**Background**

Our tractors carry a front blade that is lifted, angled and pressed down by hydraulic cylinders. They need a main pump: a hydraulic gear pump of fixed displacement, driven by the tractor and bolted to its drive housing. It draws oil from the tank and feeds the control valve, which limits the pressure and holds the load. We need 3,000 pumps a year.

**Goals**

- Deliver at least 100 L/min at 2,400 rpm and 175 bar.
- Work continuously at 175 bar, with peaks of 210 bar, and still build 175 bar at 500 rpm.
- Take no more than 180 N·m at the shaft, peaks included.
- Withstand a proof pressure of 315 bar.
- Cost no more than 250 US dollars to make.

**Constraints**

- Mounting: SAE J744 B, two-bolt, pilot 101.6 mm by 9.5 mm, holes 146 mm apart, for M12 or 1/2 inch fasteners with washers up to 28 mm.
- Drive: a hub with a 1:5 taper, 25 mm at its large end and 26 mm long, a 5 by 6.5 mm half-moon key and an M16 × 1.5 nut. The hub puts no side load on the shaft. Rotation is always anticlockwise, seen from the shaft's end.
- Hoses: SAE J518 code 61 flanges with M10 screws, 1¼ inch for suction and 1 inch for pressure, arriving from opposite sides.
- Room: 165 mm behind the mounting face and 170 mm in height.
- Mass: 18 kg at most, so that one fitter can lift it.
- Environment: outdoors, with mud and rain; mineral hydraulic oil from −20 to 90 °C.

# The design

**How much oil a turn**

Flow and torque leave a narrow window. The flow of 100 L/min at 2,400 rpm is 41.7 cm³ a turn, or about 46 if a tenth leaks. At 210 bar, 180 N·m would drive 2π × 180 / 21 = 54 cm³, or about 48.5 if friction takes a tenth. I aim at 48.

**Gears that fit the room**

Few, deep teeth move the most oil for their size. I take 11 teeth of module 4 with a pressure angle of 25°. At that angle undercutting stops at 2/sin² 25° = 11.2 teeth, so a small profile shift of 0.13 is enough. With 52.92 mm tips, 45 mm centres and a width of 42 mm, the displacement is 2π × 42 × (26.46² − 22.5² − 11.39²/12) = 48.3 cm³.

Module 3 would need gears 75 mm wide. The rear would then stand 178 mm behind the mounting face, where 165 is allowed, and the 26 mm root would leave no room for 25 mm journals with fillets. Module 5 would shorten the gears to 27 mm but make the pump 169 mm high, which leaves 1 mm for the tolerance of a casting. Module 4 gives 145.5 and 151 mm.

**Bearings under 18 kN**

Outlet pressure pushes both gears toward the inlet. I estimate 15 kN on each of the four bearings at 175 bar and 18 kN at 210. A needle bearing of 25 mm bore and similar length is rated at about 25 kN. It would last (25/15)^(10/3) = 5.5 million turns, or 38 hours at full speed.

Plain wrapped bushes, 25 by 28 by 25 mm, carry 15,000 / (25 × 25) = 24 MPa and are cheap to buy. Their PTFE lining is there for 500 rpm, where the oil film is thin. Each has an oil groove on its unloaded side.

The gears are one piece with their journals. The journals are 24.96 mm across with R2 fillets, and lie below the 35 mm root, so a hob can run out over them. At the journal's end of the fillet the bending is 18,000 N × 17.15 mm / 1,527 mm³ = 202 MPa before the notch effect. Case-hardening steel 16MnCr5 gives hard flanks and journals over a tough core.

**Plates that follow the gears**

Fixed side walls would need a very small clearance at all temperatures, and wear would open it. Instead, a floating bronze plate 6 mm thick lies at each side of the gears. Outlet oil reaches its back, and a rubber seal shaped like a 3 bounds the pressure there.

I estimate the loaded area behind at 1,950 mm², against 1,690 to 1,850 mm² in front. At 175 bar the difference presses the plate on with 1.7 to 4.5 kN. A chamfer on the gear side's rim leads outlet oil to the tooth gaps, up to 30° from the inlet side, which keeps the front area predictable. Two shallow pockets 10 mm apart vent the meshing teeth without joining inlet and outlet.

The seal is 3.3 mm high in 2.61 mm of room, a squeeze of 21%. If all 0.3 mm of end float gathers behind one plate, 15% remains. A nylon strip keeps the rubber out of that gap.

**A housing with one joint**

A through-bored body with two end covers is easier to bore, but it needs a second seal, more dowels and another machined joint. I close the body at the rear and put flange, pilot and shaft seal in a single front cover. This serves the price.

Aluminium would save mass that the 18 kg limit does not ask for. It is also less than half as stiff as iron, and the tips run only 0.04 mm from the pocket's wall. Both castings are ductile iron.

If 210 bar filled the pocket, 98 mm high, each millimetre of its depth would carry 98 × 21 = 2,060 N. The two crowns, 19 mm thick at the joint, would take this at 54 MPa on average, with bending on top.

Four M14 bolts of class 10.9 hold the joint with about 70 kN each. With 210 bar over the whole 6,600 mm² inside the O-ring groove's outer wall, the opening force is 139 kN, half the preload of 280 kN. The bolts stand on 96 by 90 mm, which leaves about 3 mm of iron between their holes and the inlet's M10 threads. Two dowels, both on the inlet side, align the bush seats and let the cover fit only one way.

**Keeping pressure off the shaft seal**

A lip seal cannot hold outlet pressure. Leakage from the gears' sides runs through the bushes' grooves into a sump behind each bush. Slots link the sumps to an 8 mm drain between the seats, and a channel in the plate's back leads on to the inlet. The upper front sump opens into the lip seal's chamber, so the seal sees roughly suction pressure. A circlip holds it in.

**Shaft end and ports**

The taper starts 3 mm outside the pilot's face, so the hub clears the cover. It is 24 mm long and ends inside the 26 mm hub, so the nut clamps the hub and not the shaft's shoulder. Friction on the taper and the key's flanks carry the torque together; the nut's tightening torque for this is still to be worked out. Counting only the 19 mm circle that the keyseat leaves whole, 180 N·m gives about 130 MPa of shear.

The 32 mm inlet keeps the suction speed to 2.4 m/s at 116 L/min. The outlet is 25 mm.

**Making 3,000 a year**

- **Castings:** sand cast, with 1 to 2° of draft, rounded corners and 2.5 mm of stock on the main cut faces. The body's pocket and bush seats are machined in one clamping, and so are the cover's pilot and seal bore.
- **Gears:** turned and hobbed, flanks finished before hardening, then journals, tips and sides ground. Grinding the flanks after hardening would be more accurate, but the price decides against it.
- **Plates:** cast bronze blanks, milled and ground flat. They are symmetric, so one piece serves both ends.
- **Seals and strips:** the seals are pressed in nitrile, the strips moulded in nylon.
- **Bought:** bushes, dowels, O-ring, lip seal, circlip, bolts, washers, key and nut.
- **Paint:** rain and mud would wash mere oil off the castings, and they would rust. The assembled pump is therefore painted black outside, with its shaft, shaft seal, pilot, mounting face and port faces masked.

**Building it up from the rear**

1. Press two bushes and the dowels into the body.
2. Fit a seal and strip to the rear plate, and lower it into the pocket, seal first.
3. Add both gears, then the front plate with its seal and strip.
4. Press two bushes into the cover, lay in the O-ring, and slide the cover over shaft and dowels.
5. Fit washers and bolts from the rear and tighten to 170 N·m.
6. Press in the lip seal over a sleeve, then fit the circlip.
7. Run in and test.
8. Plug the ports, degrease the outside, mask and paint.
9. Take off the masks, then fit key, washer and nut.

**Check against the brief**

- **100 L/min at 175 bar:** to be tested. Ideal flow is 48.3 × 2.4 = 116 L/min, so 16 may leak.
- **175 bar continuously, 210 at peaks:** not shown. With the notch effect, the journal's fillet bears 310 MPa at 175 bar, reversed every turn. Its fatigue strength, with the shaft's torque added, has to be worked out before release.
- **175 bar at 500 rpm:** to be tested. In hot oil the film in the bushes is thinner than the journals' roughness, so the PTFE carries. Only an endurance run can show the life.
- **180 N·m:** to be tested. Ideal torque at 210 bar is 161 N·m, which leaves 19 for friction. The bushes alone take 4 × 18 kN × 12.5 mm × 0.02 = 18 N·m at a friction coefficient of 0.02, and at 500 rpm it may be higher. This must be settled first, if need be with narrower gears.
- **315 bar proof:** to be tested on the castings. The bolts' preload is still 1.35 times the opening force. The crowns average 81 MPa, and their bending must be calculated beforehand.
- **Mounting, hub, rotation and hoses:** met. Pilot 101.6 by 9.5 mm, holes 146 mm apart, seats 28.5 mm wide for the washers; taper 1:5 from 24.96 mm, key 5 by 6.5 mm, thread M16 × 1.5; ports on opposite sides, with M10 threads on 58.7 by 30.2 and 52.4 by 26.2 mm. Turning anticlockwise, the gears carry oil from inlet to outlet.
- **Room:** met, 145.5 mm of 165 behind the mounting face and 151 mm of 170 in height.
- **Mass:** met, 15.75 kg of 18.
- **−20 to 90 °C:** to be tested. At 90 °C the bronze plate grows about 0.04 mm more than its pocket, out of 0.2 mm of clearance.
- **Mud and rain:** to be tested. The castings are painted outside, and the shaft seal has a second lip against dirt.
- **250 dollars:** not costed; quotes for the pieces are needed. The single joint, the shared plate, the bought bushes and the unground flanks serve it; the paint and its masking add to the price.

These weak spots remain:

- The port pads stand behind the mounting ears, so the fasteners need a ring spanner, and screws may be no longer than 38 mm. The buyer has yet to say whether this suits the drive housing.
- The hardened case is only 0.7 mm deep, because the tooth tips are 1.4 mm wide: there the cases of both flanks already meet, and a deeper one would harden more of the tooth through. The first gears need a hardness traverse.
- The tips cut their own track in the pocket during the run-in.

design.py (build123d, millimetres) builds the pieces and their assembly, and ends with product, the parts list, where each made piece names the folder of its shop programs. Its other words: bodies: what moves as one, the first standing still; joins: how the copies of a body hold; joints: a tree, each at 0 in the pose drawn; couples: gears, screws, belts and cables; order: each copy with the way it comes from, and how far; show: about six seconds of the product at work; stands: false if it is held, hung or bolted down; mounted: what a wall, door or bench holds; part_of: the larger machine; yearly: how many are made in a year; spec: the ratings, loads, sizes and flows of such a product; tolerances: datums, sizes and fits that matter, by piece.

FILE: design.py
"""External gear pump in cast iron: 48 cm3 a turn, 175 bar (210 peak), 500 to 2400 rpm.

It is driven anticlockwise, seen from the shaft's end, and the circuit limits its pressure.
Oil that leaks past the gears' sides cools the bushes: it runs along their grooves, and back to the inlet by a drain.
Castings, gears and plates are drawn with z along the shafts, y up and +x toward the inlet.
The castings share one origin: on the joint face, midway between the gears.
"""
import functools
import math

from build123d import *


# Gears: 2 pi x width x (tip radius^2 - (centres / 2)^2 - base pitch^2 / 12) = 48.3 cm3 a turn
MODULE, TEETH, PRESSURE_ANGLE, SHIFT, GEAR_WIDTH = 4, 11, 25, 0.13, 42
CENTRES, POCKET_D, BACKLASH, ROOT_R = 45, 53, 0.2, 1.6
AXIS_Y = CENTRES / 2
AXES = [(0, AXIS_Y), (0, -AXIS_Y)]  # drive, idler
PITCH_D = MODULE * TEETH
TIP_D, ROOT_D = POCKET_D - 0.08, PITCH_D - 2 * MODULE * (1.25 - SHIFT)  # the tips bed in on the inlet side
BUSH_BORE, BUSH_D, BUSH_L, BUSH_SUNK = 25, 28, 25, 0.5
OIL_W, OIL_DEPTH = 5, 0.7  # the groove along each bush's joint
JOURNAL_D, JOURNAL_L, JOURNAL_CHAMFER = BUSH_BORE - 0.04, 32.5, 1
JOURNAL_R, CENTRE_HOLE_D = 2, 5  # the fillet to the gear's side bears 310 MPa of bending at 175 bar

# Thrust plates and their seals: outlet oil presses on 1950 mm2 behind a plate, and on 1690 to 1850 before it
PLATE_T, PLATE_BORE, PLATE_CHAMFER = 6, 26, 1.5
PLATE_D, PLATE_EDGE = POCKET_D - 0.2, 0.4  # it still floats at 90 C, and clears the pocket's corner of R 0.4
FEED_ANGLE, FEED_R = 30, 2  # a chamfer on the rim leads outlet oil to the tooth gaps as far as this angle
FEED_PATH = PLATE_D / 2 - PLATE_CHAMFER + FEED_R
SIDE_GAP, BACK_GAP = 0.04, 0.11  # before and behind each plate
NOTCH_X, NOTCH_R = 17.5, 5  # oil ways round the plate's waist
RELIEF_LAND, RELIEF_W, RELIEF_R, RELIEF_DEPTH = 10, 11, 3.5, 1.5  # vents of the mesh
RETURN_X, RETURN_W = 1, 8  # leads from the drain to the inlet, clear of the journals' holes
GROOVE_R, GROOVE_W, GROOVE_DEPTH = 17.5, 4.4, 2.5
LEG_ANGLE, LEG_R, BRIDGE_R = 15, 4, 8  # course of the 3-shaped groove
SEAL_W, SEAL_H, SEAL_FOOT, SEAL_OVER = 3, 3.3, 1.5, 0.2  # free; the ends are too long by SEAL_OVER
NIBS, NIB_R, NIB_H, PINCH = 7, 1.6, 2, 0.1  # nibs wedge the seal in its groove, and it pinches the backup strip
BACKUP_W, BACKUP_H, STRIP_EDGE = 1.3, 1.3, 0.05 - GROOVE_W / 2  # both strips lie at the low-pressure wall
POCKET_DEPTH = GEAR_WIDTH + 2 * (SIDE_GAP + PLATE_T + BACK_GAP)
GEAR_Z = -POCKET_DEPTH / 2

# Both castings
STOCK, DRAFT, EDGE_R, FILLET_R, BLEND_R, SEAM = 2.5, 1, 2.5, 2, 20, 0.8
BOLT_X, BOLT_Y, BOLT_D, BOLT_L, BOLT_HOLE, BOLT_SINK = 48, 45, 14, 120, 15, 16
BOLTS = [(-BOLT_X, BOLT_Y), (BOLT_X, BOLT_Y), (BOLT_X, -BOLT_Y), (-BOLT_X, -BOLT_Y)]
BOLT_HEAD, BOLT_THREAD_L = (22, 8.8), 34  # DIN 931: across flats, height; length of thread
LOBE_R, CROWN_R = 16.5, 46
SEAT_DEPTH, LEAD_IN = BUSH_SUNK + BUSH_L, 0.5  # bush seats
SUMP_D, SUMP_H = 26, 4  # a room behind each bush, whose rim stops it
DRAIN, DRAIN_D, DRAIN_DEPTH = (4, 0), 8, SEAT_DEPTH + SUMP_H  # between the seats, and open to neither
LINK_D, LINK_SHIFT = 25, 7.5  # a round slot links each sump to the drain
LINKS = [Vector(axis) + (Vector(DRAIN) - Vector(axis)).normalized() * LINK_SHIFT for axis in AXES]
DOWEL_D, DOWEL_L, DOWEL_OUT, DOWEL_DEPTH = 8, 24, 10, 17
DOWEL_TIGHT, DOWEL_EASY = DOWEL_D - 0.02, DOWEL_D + 0.02  # in body and cover
DOWEL_DRILL_D, DOWEL_SLOT = DOWEL_D - 0.1, 0.3  # the cover's lower hole is a slot, longer by DOWEL_SLOT
DOWELS = [(30, 51), (30, -51)]  # both on the inlet side, so the cover fits one way

# Body
BODY_PARTING, BODY_DRAFT, BODY_L, SHOULDER_L = -30, 2, 100.5, 87.5
SPINE_W, SPINE_R, BULGE_R, BULGE_L, REAR_INSET = 60, 10, 33, 99.5, 0.3
BOLT_SEAT_Z, BOLT_SEAT_D = -88.5, 26
CUSP_R, MOUTH, MOUTH_ANGLE = 6, 0.3, 30  # the pocket's lead-in is no wider than the seals' ends can fill
PAD_X, PAD_Z, PAD_W, PAD_H, PAD_R, PAD_DRAFT = 68, -31, 53.5, 96.5, 9, 8
PORT_Z, PORT_THREAD, PORT_SINK = -30, 10, 10.8
PORT_THREAD_L, PORT_DRILL_L = 20, 25
OUTLET = (25, 52.4, 26.2)  # SAE J518 code 61, 1 inch: bore, long pitch, short pitch
INLET = (32, 58.7, 30.2)  # SAE J518 code 61, 1 1/4 inch
PORT_END = 12  # the ports end this far from the middle
FIELD_X, FIELD_Z, FIELD_W, FIELD_H, FIELD_R = 61, -70, 20, 62, 8  # floor of the marking field, and its run-outs

# Front cover
COVER_L, COVER_R, COVER_INSET, WAIST_X = 34.5, 5, 0.5, 58
COVER_PARTING = COVER_L - COVER_R
FLANGE_BACK, FLANGE_Z, FLANGE_R, FLANGE_DRAFT = 26, 45, 60, 2
EAR_X, EAR_R, FLANK_ANGLE = 85.5, 7, 30
BOSS_Z, BOSS_X, BOSS_LOW, BOSS_TOP, BOSS_R = 13, 65.5, 25.5, 66.5, 17
RIB_W, RIB_TOP, RIB_Z, RIB_FOOT = 18, 81, 17.5, 3
PILOT_D, PILOT_H, MOUNT_PITCH, MOUNT_D = 101.6, 9.5, 146, 14.5  # SAE J744 B, two-bolt
PILOT_Z, PILOT_CHAMFER, MOUNT_SINK = FLANGE_Z + PILOT_H, 1, 16
MOUNTS = [(-MOUNT_PITCH / 2, AXIS_Y), (MOUNT_PITCH / 2, AXIS_Y)]
# The pads stand behind the mounting holes: these take studs, or M12 or 1/2 inch screws to 38 long, and a ring spanner
MOUNT_SEAT_D, MOUNT_SEAT_Z = 28.5, FLANGE_BACK + 1.5  # for washers to 28
LIP_D, LIP_W, LIP_Z, LIP_LEAD = 52, 7, 40.5, 1.5  # lip seal DIN 3760, 25 x 52 x 7
CHAMBER_D, CHAMBER_Z = 40, 27  # behind the lip seal
CLIP_GROOVE_D, CLIP_GROOVE_W, CLIP_T, CLIP_Z = 55, 2.15, 2, 47.75  # DIN 472, 52 x 2
THREAD_END, THREAD_DRILL = 36, 40  # the upper bolt holes are blind: full thread to 30, and the bolts end at 28.5
RING_R, RING_CORD, RING_GROOVE_W, RING_GROOVE_DEPTH = 32, 2.5, 3.4, 1.9

# Shaft end, measured from the middle of the gear: taper 1:5, Woodruff key DIN 6888, M16 x 1.5
TAPER, TAPER_L, HUB_GAP = 1 / 5, 24, 3  # a hub stays so far off the pilot's face
TAPER_START = PILOT_Z + HUB_GAP - GEAR_Z
TAPER_END, TAPER_D = TAPER_START + TAPER_L, JOURNAL_D - TAPER * TAPER_L
STUD_D, STUD_PITCH, STUD_L = 16, 1.5, 14.5
NECK_D, NECK_L = 13.7, 3  # the thread's relief
KEY_PROUD, KEY_Z = 2, TAPER_START + 6
KEY_W, KEY_H, KEY_D = 5, 6.5, 16
KEYSEAT_W = KEY_W - 0.02  # P9
KEY_CENTRE = (JOURNAL_D - TAPER * (KEY_Z - TAPER_START)) / 2 + KEY_PROUD - KEY_H + KEY_D / 2
SHAFT_ANGLE = 55  # the key, from the inlet side upward
WASHER_T, WASHER_FREE, NUT = 3, 7, (24, 8)

UP = (Align.CENTER, Align.CENTER, Align.MIN)
DOWN = (Align.CENTER, Align.CENTER, Align.MAX)


def facing(z, way=1):
    """The plane across the shafts at z, looking forward (1) or back (-1)."""
    return Plane((0, 0, z), x_dir=(way, 0, 0), z_dir=(0, 0, way))


def side(x, z=0):
    """The plane of a side face at x, looking outward: its x runs along the shafts, its y up or down."""
    return Plane((x, 0, z), x_dir=(0, 0, 1), z_dir=(x, 0, 0))


def polar(r, angle, centre=(0, 0)):
    return Vector(*centre) + Vector(r, 0).rotate(Axis.Z, angle)


def turned(points):
    """A solid of revolution about z through the points (diameter, z) or (diameter, z, corner radius)."""
    with BuildPart() as solid:
        with BuildSketch(Plane.XZ) as section:
            with BuildLine():
                Polyline(*[(p[0] / 2, p[1]) for p in points], close=True)
            make_face()
            for d, z, radius in [p for p in points if len(p) == 3]:
                fillet(section.vertices().sort_by_distance((d / 2, z))[0], radius)
        revolve(axis=Axis.Z)
    return solid.part


def drilled(d, depth, mouth=0):
    """A hole down from z = 0, with the point of a 140 degree drill and a 90 degree countersink."""
    point, top = d / 2 * math.tan(math.radians(20)), [(mouth, 0), (d, (d - mouth) / 2)] if mouth else [(d, 0)]
    return turned([(0, 0), *top, (d, -depth), (0, -depth - point)])


def tapped(d, pitch, thread, depth, mouth):
    return drilled(d - pitch, depth) + turned([(0, 0), (mouth, 0), (d, (d - mouth) / 2), (d, -thread), (0, -thread)])


def port_screws(port):
    return [(a * port[2] / 2, b * port[1] / 2) for a, b in [(-1, 1), (1, 1), (1, -1), (-1, -1)]]


def outline(half_width, inset=0):
    """A casting's widest section: four bolt lobes and a crown over each gear."""
    with BuildSketch() as section:
        Rectangle(2 * (half_width - inset), 2 * BOLT_Y)
        with Locations((0, BOLT_Y), (0, -BOLT_Y)):
            SlotCenterToCenter(2 * BOLT_X, 2 * (LOBE_R - inset))
        SlotCenterToCenter(CENTRES, 2 * (CROWN_R - inset), rotation=90)
        corners = [v for v in section.vertices() if 1 < abs(v.X) < CROWN_R and abs(v.Y) > BOLT_Y or 1 < abs(v.Y) < BOLT_Y - 1]
        fillet(corners, BLEND_R + inset)
    return section.sketch


def pocket(d):
    """The figure of eight round both gears."""
    with BuildSketch() as eight:
        with PolarLocations(AXIS_Y, 2, start_angle=90), Locations(Rotation(0, 0, 180)):
            Circle(d / 2)
        fillet(eight.vertices(), CUSP_R)
    return eight.sketch


def bearing_holes():
    """Bush seats, their sumps and the drain, down from z = 0."""
    with BuildPart() as holes:
        with Locations(*AXES):
            add(turned([(0, 0), (BUSH_D + 2 * LEAD_IN, 0), (BUSH_D, -LEAD_IN), (BUSH_D, -SEAT_DEPTH), (0, -SEAT_DEPTH)]))
            Cylinder(SUMP_D / 2, DRAIN_DEPTH, align=DOWN)
        with BuildSketch(facing(-DRAIN_DEPTH)):
            for axis, link in zip(AXES, LINKS):
                SlotArc(Edge.make_line(axis, link), LINK_D)
        extrude(amount=SUMP_H)
        with Locations(DRAIN):
            add(drilled(DRAIN_D, DRAIN_DEPTH))
    return holes.part


def drafted(section, start, end, draft):
    """A section drawn along z, narrowing by the draft."""
    with BuildPart() as solid:
        with BuildSketch(facing(start, 1 if end > start else -1)):
            add(section)
        extrude(amount=abs(end - start), taper=draft)
    return solid.part


def rounded(solid, end, radius):
    """Rounds the edge of the rear (0) or front (-1) face."""
    return solid.fillet(radius, solid.faces().sort_by(Axis.Z)[end].edges())


def inside_corners(solid):
    """The edges at which a casting takes a fillet."""
    normals = {}
    for face in solid.faces():
        for edge in face.edges():
            normals.setdefault(edge, []).append(face.normal_at(edge @ 0.5))
    return [edge for edge, n in normals.items() if n[0].get_angle(n[-1]) > 10 and solid.is_inside(edge @ 0.5 + (n[0] - n[-1]).normalized() * 0.05)]


def pad(x):
    """A port pad with its stock."""
    foot = FIELD_X - 1
    spread = (PAD_X - foot) * math.tan(math.radians(PAD_DRAFT))
    with BuildPart() as boss:
        with BuildSketch(side(math.copysign(foot, x), PAD_Z)) as face:
            w, h, ridge = PAD_W / 2 + spread, PAD_H / 2 + spread, BODY_PARTING - PAD_Z
            low = h - w * math.tan(math.radians(1.2 * DRAFT))  # top and bottom edge fall away from the parting
            Polygon((-w, -low), (ridge, -h), (w, -low), (w, low), (ridge, h), (-w, low), align=None)
            fillet(face.vertices(), PAD_R + spread)
        extrude(amount=PAD_X + STOCK - foot, taper=PAD_DRAFT)
    return boss.part


@functools.cache
def body_casting():
    section = outline(BOLT_X + LOBE_R)
    with BuildSketch() as spine:  # runs on over the rear bearings
        SlotCenterToCenter(CENTRES, 2 * (CROWN_R - REAR_INSET), rotation=90)
        Rectangle(SPINE_W, 4 * CROWN_R, mode=Mode.INTERSECT)
        fillet([v for v in spine.vertices() if abs(v.X) > SPINE_W / 2 - 0.1], SPINE_R)
    with BuildPart() as bulge:  # crosses the rear between the bolts
        with Locations(side(1, BULGE_R - BULGE_L)):
            Cylinder(BULGE_R, 2 * PAD_X)
        add(drafted(outline(BOLT_X + LOBE_R, REAR_INSET), BODY_PARTING, -BODY_L, BODY_DRAFT), mode=Mode.INTERSECT)
        fillet([e for e in bulge.edges() if abs(e.center().X) > BOLT_X], EDGE_R)
    with BuildPart() as body:
        add(drafted(section, BODY_PARTING, STOCK, DRAFT))
        add(rounded(drafted(section, BODY_PARTING, -SHOULDER_L, BODY_DRAFT), 0, EDGE_R))
        add(rounded(drafted(spine.sketch, BODY_PARTING, -BODY_L, BODY_DRAFT), 0, 2 * EDGE_R))
        add([bulge.part, pad(-1), pad(1)])
        fillet(inside_corners(body.part), FILLET_R)
        with BuildSketch(facing(EDGE_R - SHOULDER_L, -1)):
            with Locations(*BOLTS):
                Circle(BOLT_SEAT_D / 2)
        extrude(amount=EDGE_R - SHOULDER_L - BOLT_SEAT_Z + STOCK, taper=BODY_DRAFT)
    return body.part


def make_body():
    with BuildPart() as body:
        add(body_casting())
        split(bisect_by=Plane.XY, keep=Keep.BOTTOM)
        chamfer(body.faces().sort_by(Axis.Z)[-1].edges(), SEAM)
        for x, port in [(-PAD_X, OUTLET), (PAD_X, INLET)]:
            split(bisect_by=side(x), keep=Keep.BOTTOM)
            with Locations(side(x, PORT_Z)):
                Cylinder(port[0] / 2, PAD_X - PORT_END, align=DOWN, mode=Mode.SUBTRACT)
                with Locations(*port_screws(port)):
                    add(tapped(PORT_THREAD, 1.5, PORT_THREAD_L, PORT_DRILL_L, PORT_SINK), mode=Mode.SUBTRACT)
        with BuildSketch(facing(FIELD_Z)):
            with Locations((-FIELD_X - FIELD_R, 0)):
                SlotCenterToCenter(FIELD_H, 2 * FIELD_R, rotation=90)
        extrude(amount=FIELD_W / 2, both=True, mode=Mode.SUBTRACT)
        extrude(pocket(POCKET_D), amount=POCKET_DEPTH, dir=(0, 0, -1), mode=Mode.SUBTRACT)
        joint = body.faces().sort_by(Axis.Z)[-1]
        chamfer(joint.inner_wires()[0].edges(), MOUTH, MOUTH / math.tan(math.radians(MOUTH_ANGLE)), reference=joint)
        with Locations((0, 0, -POCKET_DEPTH)):
            add(bearing_holes(), mode=Mode.SUBTRACT)
        with Locations(*DOWELS):
            add(drilled(DOWEL_TIGHT, DOWEL_DEPTH, DOWEL_D + 2 * LEAD_IN), mode=Mode.SUBTRACT)
        with Locations(*BOLTS):
            Hole(BOLT_HOLE / 2)
            with Locations((0, 0, BOLT_SEAT_Z)):
                Cylinder(BOLT_SEAT_D / 2 + 0.5, BODY_L, align=DOWN, mode=Mode.SUBTRACT)
    return body.part


def flange_outline():
    """A circle round the pilot, drawn out to two blunt ears."""
    tip = FLANGE_R / math.sin(math.radians(FLANK_ANGLE))
    touch = polar(FLANGE_R, 90 - FLANK_ANGLE)
    with BuildSketch() as flange:
        Circle(FLANGE_R)
        Polygon((tip, 0), (touch.X, touch.Y), (-touch.X, touch.Y), (-tip, 0), (-touch.X, -touch.Y), (touch.X, -touch.Y), align=None)
        Rectangle(2 * EAR_X, 4 * FLANGE_R, mode=Mode.INTERSECT)
        fillet([v for v in flange.vertices() if abs(v.X) > EAR_X - 1], EAR_R)
    return flange.sketch.moved(Location((0, AXIS_Y)))


@functools.cache
def cover_casting():
    with BuildSketch() as boss:  # carries the upper bolts' threads into the flange
        add(flange_outline())
        offset(amount=-0.4)
        with Locations((0, BOSS_LOW)):
            Rectangle(2 * BOSS_X, BOSS_TOP - BOSS_LOW, align=(Align.CENTER, Align.MIN), mode=Mode.INTERSECT)
        fillet(boss.vertices(), BOSS_R)
    with BuildPart() as rib:  # from the crown up to the flange
        with BuildSketch(facing(COVER_PARTING, -1)):
            with Locations((0, RIB_TOP)):
                RectangleRounded(RIB_W, RIB_TOP - BOLT_Y, EDGE_R, align=(Align.CENTER, Align.MAX))
        extrude(amount=COVER_PARTING - RIB_FOOT, taper=DRAFT)
        split(bisect_by=Plane((0, RIB_TOP, RIB_Z), z_dir=(0, -1, 1)))
        fillet(rib.faces().sort_by(Axis((0, 0, 0), (0, 1, -1)))[-1].edges().filter_by(lambda e: e.center().Z > RIB_FOOT + 1), FILLET_R)
    flange = drafted(flange_outline(), FLANGE_BACK, FLANGE_Z + STOCK, FLANGE_DRAFT)
    with BuildPart() as cover:
        add(rounded(drafted(outline(WAIST_X, COVER_INSET), COVER_L, -STOCK, DRAFT), -1, COVER_R))
        add(rounded(rounded(flange, -1, 2 * STOCK), 0, COVER_PARTING - FLANGE_BACK))
        add(rounded(drafted(boss.sketch, COVER_PARTING, BOSS_Z, DRAFT), 0, EDGE_R))
        with BuildSketch(facing(FLANGE_Z)):
            with Locations(AXES[0]):
                Circle(PILOT_D / 2 + STOCK)
        extrude(amount=PILOT_H + STOCK, taper=FLANGE_DRAFT)
        fillet(inside_corners(cover.part), FILLET_R)
        add(rib.part)
        fillet(inside_corners(cover.part), FILLET_R)
    return cover.part


def seal_bore():
    """The turned bore from the pilot's face inward: (diameter, z)."""
    return [(LIP_D + 2 * LEAD_IN, PILOT_Z), (LIP_D, PILOT_Z - LIP_LEAD), (LIP_D, LIP_Z), (CHAMBER_D, LIP_Z), (CHAMBER_D, CHAMBER_Z)]


def make_front_cover():
    with BuildPart() as cover:
        add(cover_casting())
        split(bisect_by=Plane.XY)
        chamfer(cover.faces().sort_by(Axis.Z)[0].edges(), SEAM)
        with Locations(AXES[0]):
            far = PILOT_Z + 2 * STOCK
            add(turned([(0, far), (3 * EAR_X, far), (3 * EAR_X, FLANGE_Z), (PILOT_D, FLANGE_Z), (PILOT_D, PILOT_Z - PILOT_CHAMFER),
                        (PILOT_D - 2 * PILOT_CHAMFER, PILOT_Z), *seal_bore(), (0, CHAMBER_Z)]), mode=Mode.SUBTRACT)
            with Locations((0, 0, CLIP_Z)):
                Cylinder(CLIP_GROOVE_D / 2, CLIP_GROOVE_W, align=UP, mode=Mode.SUBTRACT)
        with Locations(*MOUNTS):
            with Locations((0, 0, FLANGE_Z)):
                add(drilled(MOUNT_D, FLANGE_Z - FLANGE_BACK, MOUNT_SINK), mode=Mode.SUBTRACT)
            Cylinder(MOUNT_SEAT_D / 2, MOUNT_SEAT_Z, align=UP, mode=Mode.SUBTRACT)
        with Locations(Rotation(180, 0, 0)):  # the joint side
            add(bearing_holes(), mode=Mode.SUBTRACT)
            with Locations(*DOWELS):
                add(drilled(DOWEL_DRILL_D, DOWEL_OUT + 3, DOWEL_D + 2 * LEAD_IN), mode=Mode.SUBTRACT)
            with Locations(*BOLTS):
                add(tapped(BOLT_D, 2, THREAD_END, THREAD_DRILL, BOLT_SINK), mode=Mode.SUBTRACT)
        with Locations(*[(x, y, COVER_L) for x, y in BOLTS if y < 0]):
            Cone(0, BOLT_SINK / 2, BOLT_SINK / 2, align=DOWN, mode=Mode.SUBTRACT)
        with BuildSketch():
            with Locations(DOWELS[0]):
                Circle(DOWEL_EASY / 2)
            with Locations(DOWELS[1]):
                SlotCenterToCenter(DOWEL_SLOT, DOWEL_EASY, rotation=90)
        extrude(amount=DOWEL_OUT + 2, mode=Mode.SUBTRACT)
        with BuildSketch():
            SlotCenterToCenter(CENTRES, 2 * RING_R + RING_GROOVE_W, rotation=90)
            SlotCenterToCenter(CENTRES, 2 * RING_R - RING_GROOVE_W, rotation=90, mode=Mode.SUBTRACT)
        extrude(amount=RING_GROOVE_DEPTH, mode=Mode.SUBTRACT)
    return cover.part


def tooth_gaps():
    """The gaps between involute teeth; a tooth points along +x."""
    alpha = math.radians(PRESSURE_ANGLE)
    base = PITCH_D / 2 * math.cos(alpha)
    width = MODULE * (math.pi / 2 - 2 * SHIFT * math.tan(alpha)) + BACKLASH / 2

    def flank(r, way):
        roll = math.acos(base / max(r, base))
        half = width / PITCH_D + math.tan(roll) - roll - math.tan(alpha) + alpha
        return polar(r, way * math.degrees(half))

    radii = [base + (POCKET_D / 2 + 0.5 - base) * (k / 6) ** 2 for k in range(7)]
    with BuildSketch() as gap:
        with BuildLine():
            for way in (1, -1):
                Line(flank(ROOT_D / 2, way), flank(base, way))
                Spline(*[flank(r, way) for r in radii])
            RadiusArc(flank(ROOT_D / 2, 1), flank(ROOT_D / 2, -1), ROOT_D / 2)
            RadiusArc(flank(radii[-1], 1), flank(radii[-1], -1), radii[-1])
        make_face()
        fillet(gap.vertices().group_by(Axis.X)[0], ROOT_R)
    return [gap.face().rotate(Axis.Z, (k + 0.5) * 360 / TEETH) for k in range(TEETH)]


def journal():
    """A gear blank's outline from the end of a plain journal to the tooth tips: (diameter, z)."""
    face, end = GEAR_WIDTH / 2, GEAR_WIDTH / 2 + JOURNAL_L
    return [(JOURNAL_D - 2 * JOURNAL_CHAMFER, end), (JOURNAL_D, end - JOURNAL_CHAMFER), (JOURNAL_D, face, JOURNAL_R), (TIP_D, face)]

def drive_end():
    """The same for the drive side, with thread, neck and taper."""
    end = TAPER_END + STUD_L
    return [(NECK_D, end), (STUD_D, end - (STUD_D - NECK_D) / 2), (STUD_D, TAPER_END + NECK_L), (NECK_D, TAPER_END + NECK_L),
            (NECK_D, TAPER_END), (TAPER_D, TAPER_END), (JOURNAL_D, TAPER_START), *journal()[2:]]

def gear_shaft(front):
    cone = CENTRE_HOLE_D / 2 / math.tan(math.radians(30))
    front, rear = [[(0, end[0][1] - cone), (CENTRE_HOLE_D, end[0][1]), *end] for end in (front, journal())]
    with BuildPart() as gear:
        add(turned(front + [(d, -z, *radius) for d, z, *radius in rear[::-1]]))
        extrude(tooth_gaps(), amount=GEAR_WIDTH / 2, both=True, mode=Mode.SUBTRACT)
    return gear.part


def make_idler_gear():
    return gear_shaft(journal())


def make_drive_gear():
    with BuildPart() as gear:
        add(gear_shaft(drive_end()))
        with Locations((KEY_CENTRE, 0, KEY_Z)):
            Cylinder(KEY_D / 2, KEYSEAT_W, rotation=(90, 0, 0), mode=Mode.SUBTRACT)
    return gear.part


def three(shift, reach):
    """The course of the 3-shaped groove, shifted toward the pressure side; its legs end at the radius reach."""
    centre = AXES[0]
    bridge = Vector(-math.sqrt((GROOVE_R + BRIDGE_R) ** 2 - AXIS_Y ** 2), 0)
    swing = math.degrees(math.asin(LEG_R / (GROOVE_R + LEG_R)))
    knee = polar(GROOVE_R + LEG_R, LEG_ANGLE + swing, centre)
    last = 180 + math.degrees(math.atan2(AXIS_Y, -bridge.X))
    with BuildLine() as course:
        Line(polar(reach, LEG_ANGLE, centre) + polar(shift, LEG_ANGLE + 90), knee + polar(LEG_R - shift, LEG_ANGLE - 90))
        CenterArc(knee, LEG_R - shift, LEG_ANGLE - 90, swing - 90)
        CenterArc(centre, GROOVE_R + shift, LEG_ANGLE + swing, last - LEG_ANGLE - swing)
        mirror(about=Plane.XZ)
        CenterArc(bridge, BRIDGE_R - shift, last - 180, 2 * (180 - last))
    return course.wire()


def band(low, high, reach):
    """The strip between two shifts of that course."""
    a, b = three(low, reach), three(high, reach)
    ends = [sorted((w @ 0, w @ 1), key=lambda p: p.Y) for w in (a, b)]
    with BuildSketch() as strip:
        with BuildLine():
            add([a, b])
            for p, q in zip(*ends):
                Line(p, q)
        make_face()
    return strip.sketch


def plate_outline():
    with BuildSketch() as plate:
        with Locations(*AXES):
            Circle(PLATE_D / 2)
        with Locations((NOTCH_X, 0), (-NOTCH_X, 0)):
            Circle(NOTCH_R, mode=Mode.SUBTRACT)
    return plate.sketch


def feed():
    """The chamfer round the drive gear's lobe, from its cone-shaped end to the outlet's oil way."""
    with BuildPart() as groove:
        with BuildSketch(Plane.XZ):
            Polygon((FEED_PATH - FEED_R, 0), (FEED_PATH + FEED_R, 0), (FEED_PATH, FEED_R), align=None)
        revolve(axis=Axis.Z, revolution_arc=180 + math.degrees(math.asin(AXIS_Y / FEED_PATH)) - FEED_ANGLE)
        with Locations((FEED_PATH, 0)):
            Cone(FEED_R, 0, FEED_R, align=UP)
    return Pos(AXES[0]) * Rot(Z=FEED_ANGLE) * groove.part


def make_thrust_plate():
    """The gears run on z = 0. Outlet oil behind the 3-shaped groove presses the plate onto them."""
    with BuildPart() as plate:
        extrude(plate_outline(), amount=PLATE_T)
        chamfer(plate.edges().group_by(Axis.Z)[-1], PLATE_EDGE)
        with Locations(*AXES):
            Hole(PLATE_BORE / 2)
        chamfer([bore.edge() for bore in plate.faces().sort_by(Axis.Z)[0].inner_wires()], PLATE_CHAMFER)
        add([feed(), feed().mirror(Plane.XZ)], mode=Mode.SUBTRACT)
        with BuildSketch():
            with Locations(*[(way * (RELIEF_LAND + NOTCH_X + NOTCH_R) / 2, 0) for way in (1, -1)]):
                RectangleRounded(NOTCH_X + NOTCH_R, RELIEF_W, RELIEF_R)
        extrude(amount=RELIEF_DEPTH, mode=Mode.SUBTRACT)
        with BuildSketch(facing(PLATE_T - GROOVE_DEPTH)):
            add(band(-GROOVE_W / 2, GROOVE_W / 2, POCKET_D / 2 + 1))
            with Locations((RETURN_X + RETURN_W / 2 + NOTCH_X / 2, 0)):
                SlotCenterToCenter(NOTCH_X, RETURN_W)
        extrude(amount=GROOVE_DEPTH, mode=Mode.SUBTRACT)
    return plate.part


def groove_strip(width, height, over):
    """A strip in that groove; its ends reach so far over the pocket's wall."""
    with BuildPart() as strip:
        with BuildSketch():
            add(band(STRIP_EDGE, STRIP_EDGE + width, POCKET_D / 2 + 1))
            add(pocket(POCKET_D + 2 * over), mode=Mode.INTERSECT)
        extrude(amount=height)
    return strip.part


def make_load_seal():
    """An L in section, drawn free; it is squeezed 21%. Its foot presses the backup strip onto the casting."""
    with BuildPart() as seal:
        add(groove_strip(SEAL_W, SEAL_H, SEAL_OVER))
        with BuildSketch(facing(SEAL_FOOT)):
            add(band(-GROOVE_W, STRIP_EDGE + BACKUP_W - PINCH, POCKET_D / 2 + 2))
        extrude(amount=SEAL_H, mode=Mode.SUBTRACT)
        edge = three(STRIP_EDGE + SEAL_W, POCKET_D / 2 - 2 * NIB_R)
        with Locations(*[edge @ (k / (NIBS - 1)) for k in range(NIBS)]):
            Cylinder(NIB_R, NIB_H, align=UP)
    return seal.part


def make_backup_strip():
    return groove_strip(BACKUP_W, BACKUP_H, -0.1)


def make_case_seal():
    """O-ring 90 x 2.5, as it lies in its oval groove."""
    with BuildPart() as ring:
        with BuildSketch(mode=Mode.PRIVATE) as oval:
            SlotCenterToCenter(CENTRES, 2 * RING_R, rotation=90)
        with BuildSketch(Plane(oval.wire() @ 0, z_dir=oval.wire() % 0)):
            Circle(RING_CORD / 2)
        sweep(path=oval.wire())
    return ring.part


def make_bush():
    """As fitted: it is sold oversize, and takes its size from the seat."""
    d, lead = BUSH_D, 0.7
    with BuildPart() as bush:
        add(turned([(BUSH_BORE, 0), (d - lead, 0), (d, 1), (d, BUSH_L - 1), (d - lead, BUSH_L), (BUSH_BORE, BUSH_L)]))
        with BuildSketch():  # oil groove and joint face the outlet, 130 degrees before the load
            Circle(BUSH_BORE / 2 + OIL_DEPTH)
            Rectangle(BUSH_D, OIL_W, align=(Align.MAX, Align.CENTER), mode=Mode.INTERSECT)
            Rectangle(BUSH_D, 0.3, align=(Align.MAX, Align.CENTER))
        extrude(amount=BUSH_L, mode=Mode.SUBTRACT)
    return bush.part


def make_lip_seal():
    """DIN 3760 AS; the air side lies on z = 0."""
    d, w = JOURNAL_D, LIP_W
    case = [(LIP_D - 1, 0), (LIP_D, 0.7), (LIP_D, w - 0.7), (LIP_D - 1, w), (LIP_D - 4, w), (LIP_D - 4, 2)]
    lips = [(d + 4.2, 2), (d + 3.5, 3), (d + 5.5, 4.2), (d + 5.5, 6), (d + 3.2, 6.6), (d, 5.2), (d, 4.9), (d + 2.4, 1.8), (d, 0.7), (d, 0.3), (d + 3, 0)]
    return turned(case + lips)


def make_circlip():
    outer, width, lug, gap, hole = CLIP_GROOVE_D / 2, 4.7, 6.7, 7.6, 2.5
    with BuildPart() as clip:
        with BuildSketch():
            Circle(outer)
            with Locations((0, -1)):
                Circle(outer - width + 1, mode=Mode.SUBTRACT)
            with Locations((0, lug / 2 - outer + 0.8)):
                RectangleRounded(gap + 4 * hole, lug, 1)
            Circle(outer, mode=Mode.INTERSECT)
            Rectangle(gap, 2 * outer, align=(Align.CENTER, Align.MAX), mode=Mode.SUBTRACT)
            with GridLocations(gap + 2 * hole, 1, 2, 1), Locations((0, lug - outer - 1.8)):
                Circle(hole / 2, mode=Mode.SUBTRACT)
        extrude(amount=CLIP_T)
    return clip.part


def make_dowel():
    return turned([(0, 0), (DOWEL_D - 0.9, 0), (DOWEL_D, 1.6), (DOWEL_D, DOWEL_L - 0.6), (DOWEL_D - 1.2, DOWEL_L), (0, DOWEL_L)])


def hexagon(flats, height):
    """A head or nut with chamfered corners."""
    corners = flats / math.cos(math.radians(30))
    drop = (corners - flats) / 2 * math.tan(math.radians(30))
    with BuildPart() as head:
        with BuildSketch():
            RegularPolygon(flats / 2, 6, major_radius=False)
        extrude(amount=height)
        add(turned([(0, 0), (flats - 0.5, 0), (corners + 0.5, drop + 0.3), (corners + 0.5, height - drop - 0.3), (flats - 0.5, height), (0, height)]), mode=Mode.INTERSECT)
    return head.part


def make_bolt():
    with BuildPart() as bolt:
        add(hexagon(*BOLT_HEAD))
        Cylinder(BOLT_D / 2, BOLT_L, align=DOWN)
        chamfer(bolt.edges().sort_by(Axis.Z)[0], 1)
    return bolt.part


def make_bolt_washer():
    with BuildPart() as washer:
        Cylinder(24.1 / 2, WASHER_T, align=UP)
        Hole(14.2 / 2)
        with Locations(Location((12, 0, WASHER_T / 2), (30, 0, 0))):
            Box(12, 0.7, 4 * WASHER_T, mode=Mode.SUBTRACT)
    return washer.part


def make_shaft_washer():
    """A split lock washer, still sprung open: the nut is tightened only on the hub."""
    bore, width, thick = 16.2, 5.6, 3.5
    with BuildPart() as washer:
        with BuildLine():
            coil = Helix((WASHER_FREE - thick) / 0.98, WASHER_FREE - thick, (bore + width) / 2, center=(0, 0, thick / 2))
        with BuildSketch(Plane(coil @ 0, x_dir=(1, 0, 0), z_dir=(0, 1, 0))):
            RectangleRounded(width, thick, 1.5)
        sweep(is_frenet=True)
    return washer.part


def make_nut():
    with BuildPart() as nut:
        add(hexagon(*NUT))
        Hole(STUD_D / 2)
    return nut.part


def make_key():
    with BuildPart() as key:
        with BuildSketch(Plane.XZ):
            Circle(KEY_D / 2)
            with Locations((KEY_H - KEY_D / 2, 0)):
                Rectangle(KEY_D, 2 * KEY_D, align=(Align.MIN, Align.CENTER), mode=Mode.SUBTRACT)
        extrude(amount=KEY_W / 2, both=True)
    return key.part


HEIGHT = AXIS_Y + CROWN_R
PUMP = Location(Plane.YZ.shift_origin((0, 0, HEIGHT)))  # the shafts point along +x


def spot(x, y, z):
    """A point of the castings, in the product."""
    return [z, x, HEIGHT + y]


if __name__ == "__main__":
    drive = PUMP * Pos(0, AXIS_Y, GEAR_Z) * Rot(Z=SHAFT_ANGLE)
    idler = PUMP * Pos(0, -AXIS_Y, GEAR_Z) * Rot(Z=180 / TEETH - SHAFT_ANGLE)
    plates = [PUMP * Pos(Z=GEAR_Z) * Rot(X=turn) * Pos(Z=GEAR_WIDTH / 2 + SIDE_GAP) for turn in (180, 0)]
    grooves = [place * Pos(Z=PLATE_T - GROOVE_DEPTH) for place in plates]
    seats = [PUMP * Pos(x, y, z) for z in (-POCKET_DEPTH - BUSH_SUNK - BUSH_L, BUSH_SUNK) for x, y in AXES]
    bolts = [PUMP * Pos(x, y, BOLT_SEAT_Z) * Rot(X=180) for x, y in BOLTS]
    plate, load_seal, backup, bush, dowel = make_thrust_plate(), make_load_seal(), make_backup_strip(), make_bush(), make_dowel()
    bolt, washer = make_bolt(), make_bolt_washer()
    assembly = Compound(children=[
        PUMP * make_body(),  # Body-1
        PUMP * make_front_cover(),  # Front cover-1
        drive * make_drive_gear(),  # Drive gear-1
        idler * make_idler_gear(),  # Idler gear-1
        *[place * plate for place in plates],  # Thrust plate
        *[place * load_seal for place in grooves],  # Load seal
        *[place * Pos(Z=GROOVE_DEPTH + BACK_GAP - BACKUP_H) * backup for place in grooves],  # Backup strip
        *[place * bush for place in seats],  # Bush
        *[PUMP * Pos(x, y, DOWEL_OUT - DOWEL_L) * dowel for x, y in DOWELS],  # Dowel
        PUMP * Pos(Z=RING_GROOVE_DEPTH / 2) * make_case_seal(),  # Case seal-1
        PUMP * Pos(0, AXIS_Y, LIP_Z + LIP_W) * Rot(X=180) * make_lip_seal(),  # Lip seal-1
        PUMP * Pos(0, AXIS_Y, CLIP_Z) * Rot(Z=-90) * make_circlip(),  # Circlip-1
        *[place * Rot(Z=200) * washer for place in bolts],  # Bolt washer
        *[place * Pos(Z=WASHER_T) * Rot(Z=-15) * bolt for place in bolts],  # Bolt
        drive * Pos(KEY_CENTRE, 0, KEY_Z) * Rot(Y=-math.degrees(math.atan(TAPER / 2))) * make_key(),  # Key-1
        drive * Pos(Z=TAPER_END) * Rot(Z=-SHAFT_ANGLE) * make_shaft_washer(),  # Shaft washer-1
        drive * Pos(Z=TAPER_END + WASHER_FREE) * Rot(Z=25 - SHAFT_ANGLE) * make_nut(),  # Nut-1
    ])

FORWARD, BACK = [1, 0, 0], [-1, 0, 0]
# Gauged besides: the flanks, ISO 1328 grade 7 and Ra 0.8; the keyseat, 4.958 to 4.988; the taper, in a ring gauge,
# to 80% of contact and 0.15 along the shaft. Flanks and taper run true to the journals within 0.02.
GEAR_BANDS = {"general": "ISO 2768-mK", "datums": [[PITCH_D / 2, 0, -GEAR_WIDTH / 2], [JOURNAL_D / 2, 0, -GEAR_WIDTH]], "features": [
    *[{"at": [JOURNAL_D / 2, 0, z], "size": [0, 0.015], "ra": 0.2} for z in (-GEAR_WIDTH, GEAR_WIDTH)],  # within the bushes' f7
    {"at": [TIP_D / 2, 0, 0], "size": [0, 0.02]},  # 0.03 to 0.05 from the pocket's wall
    {"at": [PITCH_D / 2, 0, GEAR_WIDTH / 2], "place": 0.01}]}
product = {
    "name": "Hydraulic gear pump",
    "yearly": 3000,
    "pieces": {
        # painted once assembled and tested; shaft, shaft seal, pilot, mounting face and port faces are masked
        "Body": {"folder": "body", "material": "ductile iron", "finish": "black painted cast iron"},
        "Front cover": {"folder": "front_cover", "material": "ductile iron", "finish": "black painted cast iron"},
        "Drive gear": {"folder": "drive_gear", "material": "case-hardening steel 16MnCr5", "finish": "ground steel"},
        "Idler gear": {"folder": "idler_gear", "material": "case-hardening steel 16MnCr5", "finish": "ground steel"},
        "Thrust plate": {"folder": "thrust_plate", "material": "phosphor bronze", "finish": "bronze"},
        "Load seal": {"folder": "load_seal", "material": "rubber NBR", "finish": "black rubber"},
        "Backup strip": {"folder": "backup_strip", "material": "PA6", "finish": "white plastic"},
        "Bush": {"bought": "wrapped composite pump bush 25 x 28 x 25, with an axial oil groove", "material": "mild steel strip with sintered bronze and PTFE lining", "finish": "tin-plated steel", "grams": 22.7},
        "Dowel": {"bought": "hardened dowel pin 8 m6 x 24, steel, ISO 8734", "material": "hardened steel, 60 HRC", "finish": "ground steel", "grams": 9.4},
        "Case seal": {"bought": "O-ring 90 x 2.5, NBR 90 Shore", "material": "rubber NBR", "finish": "black rubber", "grams": 1.8},
        "Lip seal": {"bought": "rotary shaft seal 25 x 52 x 7, type AS, nbr", "material": "rubber NBR", "finish": "black rubber", "grams": 20},
        "Circlip": {"bought": "bore circlip DIN 472 52 x 2, groove 55 x 2.15", "material": "spring steel", "finish": "blackened spring steel", "grams": 8.8},
        "Bolt washer": {"bought": "spring lock washer M14, DIN 127 B, 14.2 x 24.1 x 3", "material": "spring steel", "finish": "blackened steel", "grams": 6.2},
        # 170 N m gives each bolt about 70 kN
        "Bolt": {"bought": "hexagon bolt DIN 931 M14x120, class 10.9", "material": "steel, class 10.9", "finish": "blackened steel", "grams": 169,
                 "threads": [{"male": True, "d": BOLT_D, "pitch": 2, "from": [0, 0, BOLT_THREAD_L - BOLT_L], "to": [0, 0, -BOLT_L]}]},
        "Key": {"bought": "Woodruff key DIN 6888 5 x 6.5", "material": "steel C45", "finish": "bright steel", "grams": 3},
        "Shaft washer": {"bought": "round-edged split lock washer for M16, 16.2 x 27.4 x 3.5, 7 high when free", "material": "spring steel", "finish": "zinc steel", "grams": 9.2},
        "Nut": {"bought": "ISO4035 M16x1.5", "finish": "blackened steel"},  # with this fine pitch it is sold as ISO 8675
    },
    # plates and gears also float along the shafts, by 0.3 in all
    "bodies": {"housing": ["Body-1", "Front cover-1"], "drive": ["Drive gear-1", "Key-1", "Shaft washer-1", "Nut-1"], "idler": ["Idler gear-1"]},
    # the key sits tight in its seat, but the taper's friction and the key's flanks carry the hub's torque
    "joins": [*[[f"Bush-{k}", "Body-1", "press"] for k in (1, 2)], *[[f"Bush-{k}", "Front cover-1", "press"] for k in (3, 4)],
              *[[f"Dowel-{k}", "Body-1", "press"] for k in (1, 2)], ["Lip seal-1", "Front cover-1", "press"],
              ["Circlip-1", "Front cover-1", "snap"], ["Key-1", "Drive gear-1", "press"]],
    # the shaft may be driven the positive way only
    "joints": [{"name": "shaft", "type": "hinge", "on": "housing", "moves": "drive", "at": spot(0, AXIS_Y, GEAR_Z), "axis": FORWARD},
               {"name": "idler", "type": "hinge", "on": "housing", "moves": "idler", "at": spot(0, -AXIS_Y, GEAR_Z), "axis": FORWARD}],
    "couples": [{"follows": "idler", "drive": "shaft", "ratio": -1, "between": ["Idler gear-1", "Drive gear-1"]}],
    "order": [
        {"put": ["Body-1"]},
        {"put": ["Bush-1", "Bush-2"], "from": FORWARD, "travel": 90},
        {"put": ["Dowel-1", "Dowel-2"], "from": FORWARD, "travel": 20},
        {"group": "rear plate", "steps": [{"put": ["Thrust plate-1"]}, {"put": ["Load seal-1"], "from": BACK, "travel": 10}, {"put": ["Backup strip-1"], "from": BACK, "travel": 10}]},
        {"put": ["@rear plate"], "from": FORWARD, "travel": 75},
        {"put": ["Drive gear-1"], "from": FORWARD, "travel": 100},
        {"put": ["Idler gear-1"], "from": FORWARD, "travel": 190},
        {"put": ["Thrust plate-2"], "from": FORWARD, "travel": 115},
        {"put": ["Load seal-2"], "from": FORWARD, "travel": 105},
        {"put": ["Backup strip-2"], "from": FORWARD, "travel": 105},
        {"group": "cover", "steps": [{"put": ["Front cover-1"]}, {"put": ["Bush-3", "Bush-4"], "from": BACK, "travel": 35}, {"put": ["Case seal-1"], "from": BACK, "travel": 10}]},
        {"put": ["@cover"], "from": FORWARD, "travel": 105},
        {"put": [f"Bolt washer-{k}" for k in (1, 2, 3, 4)], "from": BACK, "travel": 20},
        {"put": [f"Bolt-{k}" for k in (1, 2, 3, 4)], "from": BACK, "travel": 140},
        {"put": ["Lip seal-1"], "from": FORWARD, "travel": 60},  # over a sleeve that covers the keyseat
        {"put": ["Circlip-1"], "from": FORWARD, "travel": 55},
        {"put": ["Key-1"], "from": [0, math.cos(math.radians(SHAFT_ANGLE)), math.sin(math.radians(SHAFT_ANGLE))], "travel": 15},
        {"put": ["Shaft washer-1"], "from": FORWARD, "travel": 20},
        {"put": ["Nut-1"], "from": FORWARD, "travel": 15},
    ],
    "show": [{"move": {"shaft": 1080}, "seconds": 6, "steady": True}],
    "stands": False,
    "mounted": ["Front cover-1"],
    "part_of": "tractor's blade hydraulics",
    "tolerances": {
        "Body": {"general": "ISO 2768-mK", "datums": [[BOLT_X, 0, 0], [*DOWELS[0], -5], [*DOWELS[1], -5]], "features": [
            *[{"at": [0, math.copysign(AXIS_Y + POCKET_D / 2, y), GEAR_Z], "size": "H6", "position": 0.02, "ra": 0.8} for _, y in AXES],
            *[{"at": [-BUSH_D / 2, y, -POCKET_DEPTH - BUSH_L / 2], "size": "H7", "position": 0.02} for _, y in AXES],
            *[{"at": [*dowel, -5], "size": "H7", "position": 0.02} for dowel in DOWELS],
            {"at": [-GROOVE_R, AXIS_Y, -POCKET_DEPTH], "place": 0.03}]},
        "Front cover": {"general": "ISO 2768-mK", "datums": [[BOLT_X, 0, 0], [*DOWELS[0], 5], [*DOWELS[1], 5]], "features": [
            *[{"at": [-BUSH_D / 2, y, BUSH_L / 2], "size": "H7", "position": 0.02} for _, y in AXES],
            *[{"at": [x, y + DOWEL_EASY / 2 + longer, 5], "size": "H7", "position": 0.02} for (x, y), longer in zip(DOWELS, (0, DOWEL_SLOT / 2))],
            {"at": [PILOT_D / 2, AXIS_Y, FLANGE_Z + PILOT_H / 2], "size": [-0.05, 0], "position": 0.05},
            {"at": [LIP_D / 2, AXIS_Y, LIP_Z + LIP_W / 2], "size": "H8", "position": 0.05},
            {"at": [FLANGE_R, AXIS_Y, FLANGE_Z], "place": 0.05},
            {"at": [RING_R, 0, RING_GROOVE_DEPTH], "place": 0.05}]},
        "Drive gear": GEAR_BANDS, "Idler gear": GEAR_BANDS,
        "Thrust plate": {"general": "ISO 2768-mK", "datums": [[-GROOVE_R, AXIS_Y, 0], *[[-PLATE_BORE / 2, y, PLATE_T / 2] for _, y in AXES]], "features": [
            *[{"at": [0, math.copysign(AXIS_Y + PLATE_D / 2, y), PLATE_T / 2], "size": [-0.035, 0.035], "position": 0.05} for _, y in AXES],
            {"at": [-GROOVE_R - GROOVE_W, AXIS_Y, PLATE_T], "place": 0.01},
            {"at": [-GROOVE_R, AXIS_Y, PLATE_T - GROOVE_DEPTH], "place": 0.05}]}},
    "spec": {"size": [197, 171, 151], "grams": 15750, "use": "vehicle, outdoor", "celsius": [-20, 90], "rpm": 2400,
             # the faces are an SAE J744 B flange, two SAE J518 ports and a 1:5 taper
             "mates": [["Front cover-1", "holes 146"], ["Body-1", "M10"], ["Drive gear-1", "M16x1.5"]],
             "loads": [{"joint": "shaft", "newton_metres": 180}, {"in": "Body-1", "bar": 210}],
             # no way is open between the ports: the tooth gaps carry the oil across
             "flows": [{"of": "hydraulic oil", "bar": 175, "in": spot(PAD_X - 3, 0, PORT_Z), "out": spot(3 - PAD_X, 0, PORT_Z)},
                       *[{"of": "hydraulic oil", "bar": 0.3, "in": drained, "out": spot(PAD_X - 3, 0, PORT_Z)}  # lip seal's chamber, a rear sump
                         for drained in (spot(0, AXIS_Y + CHAMBER_D / 2 - 3, LIP_Z - 5), spot(0, -AXIS_Y, 1 - POCKET_DEPTH - DRAIN_DEPTH))]]},
}
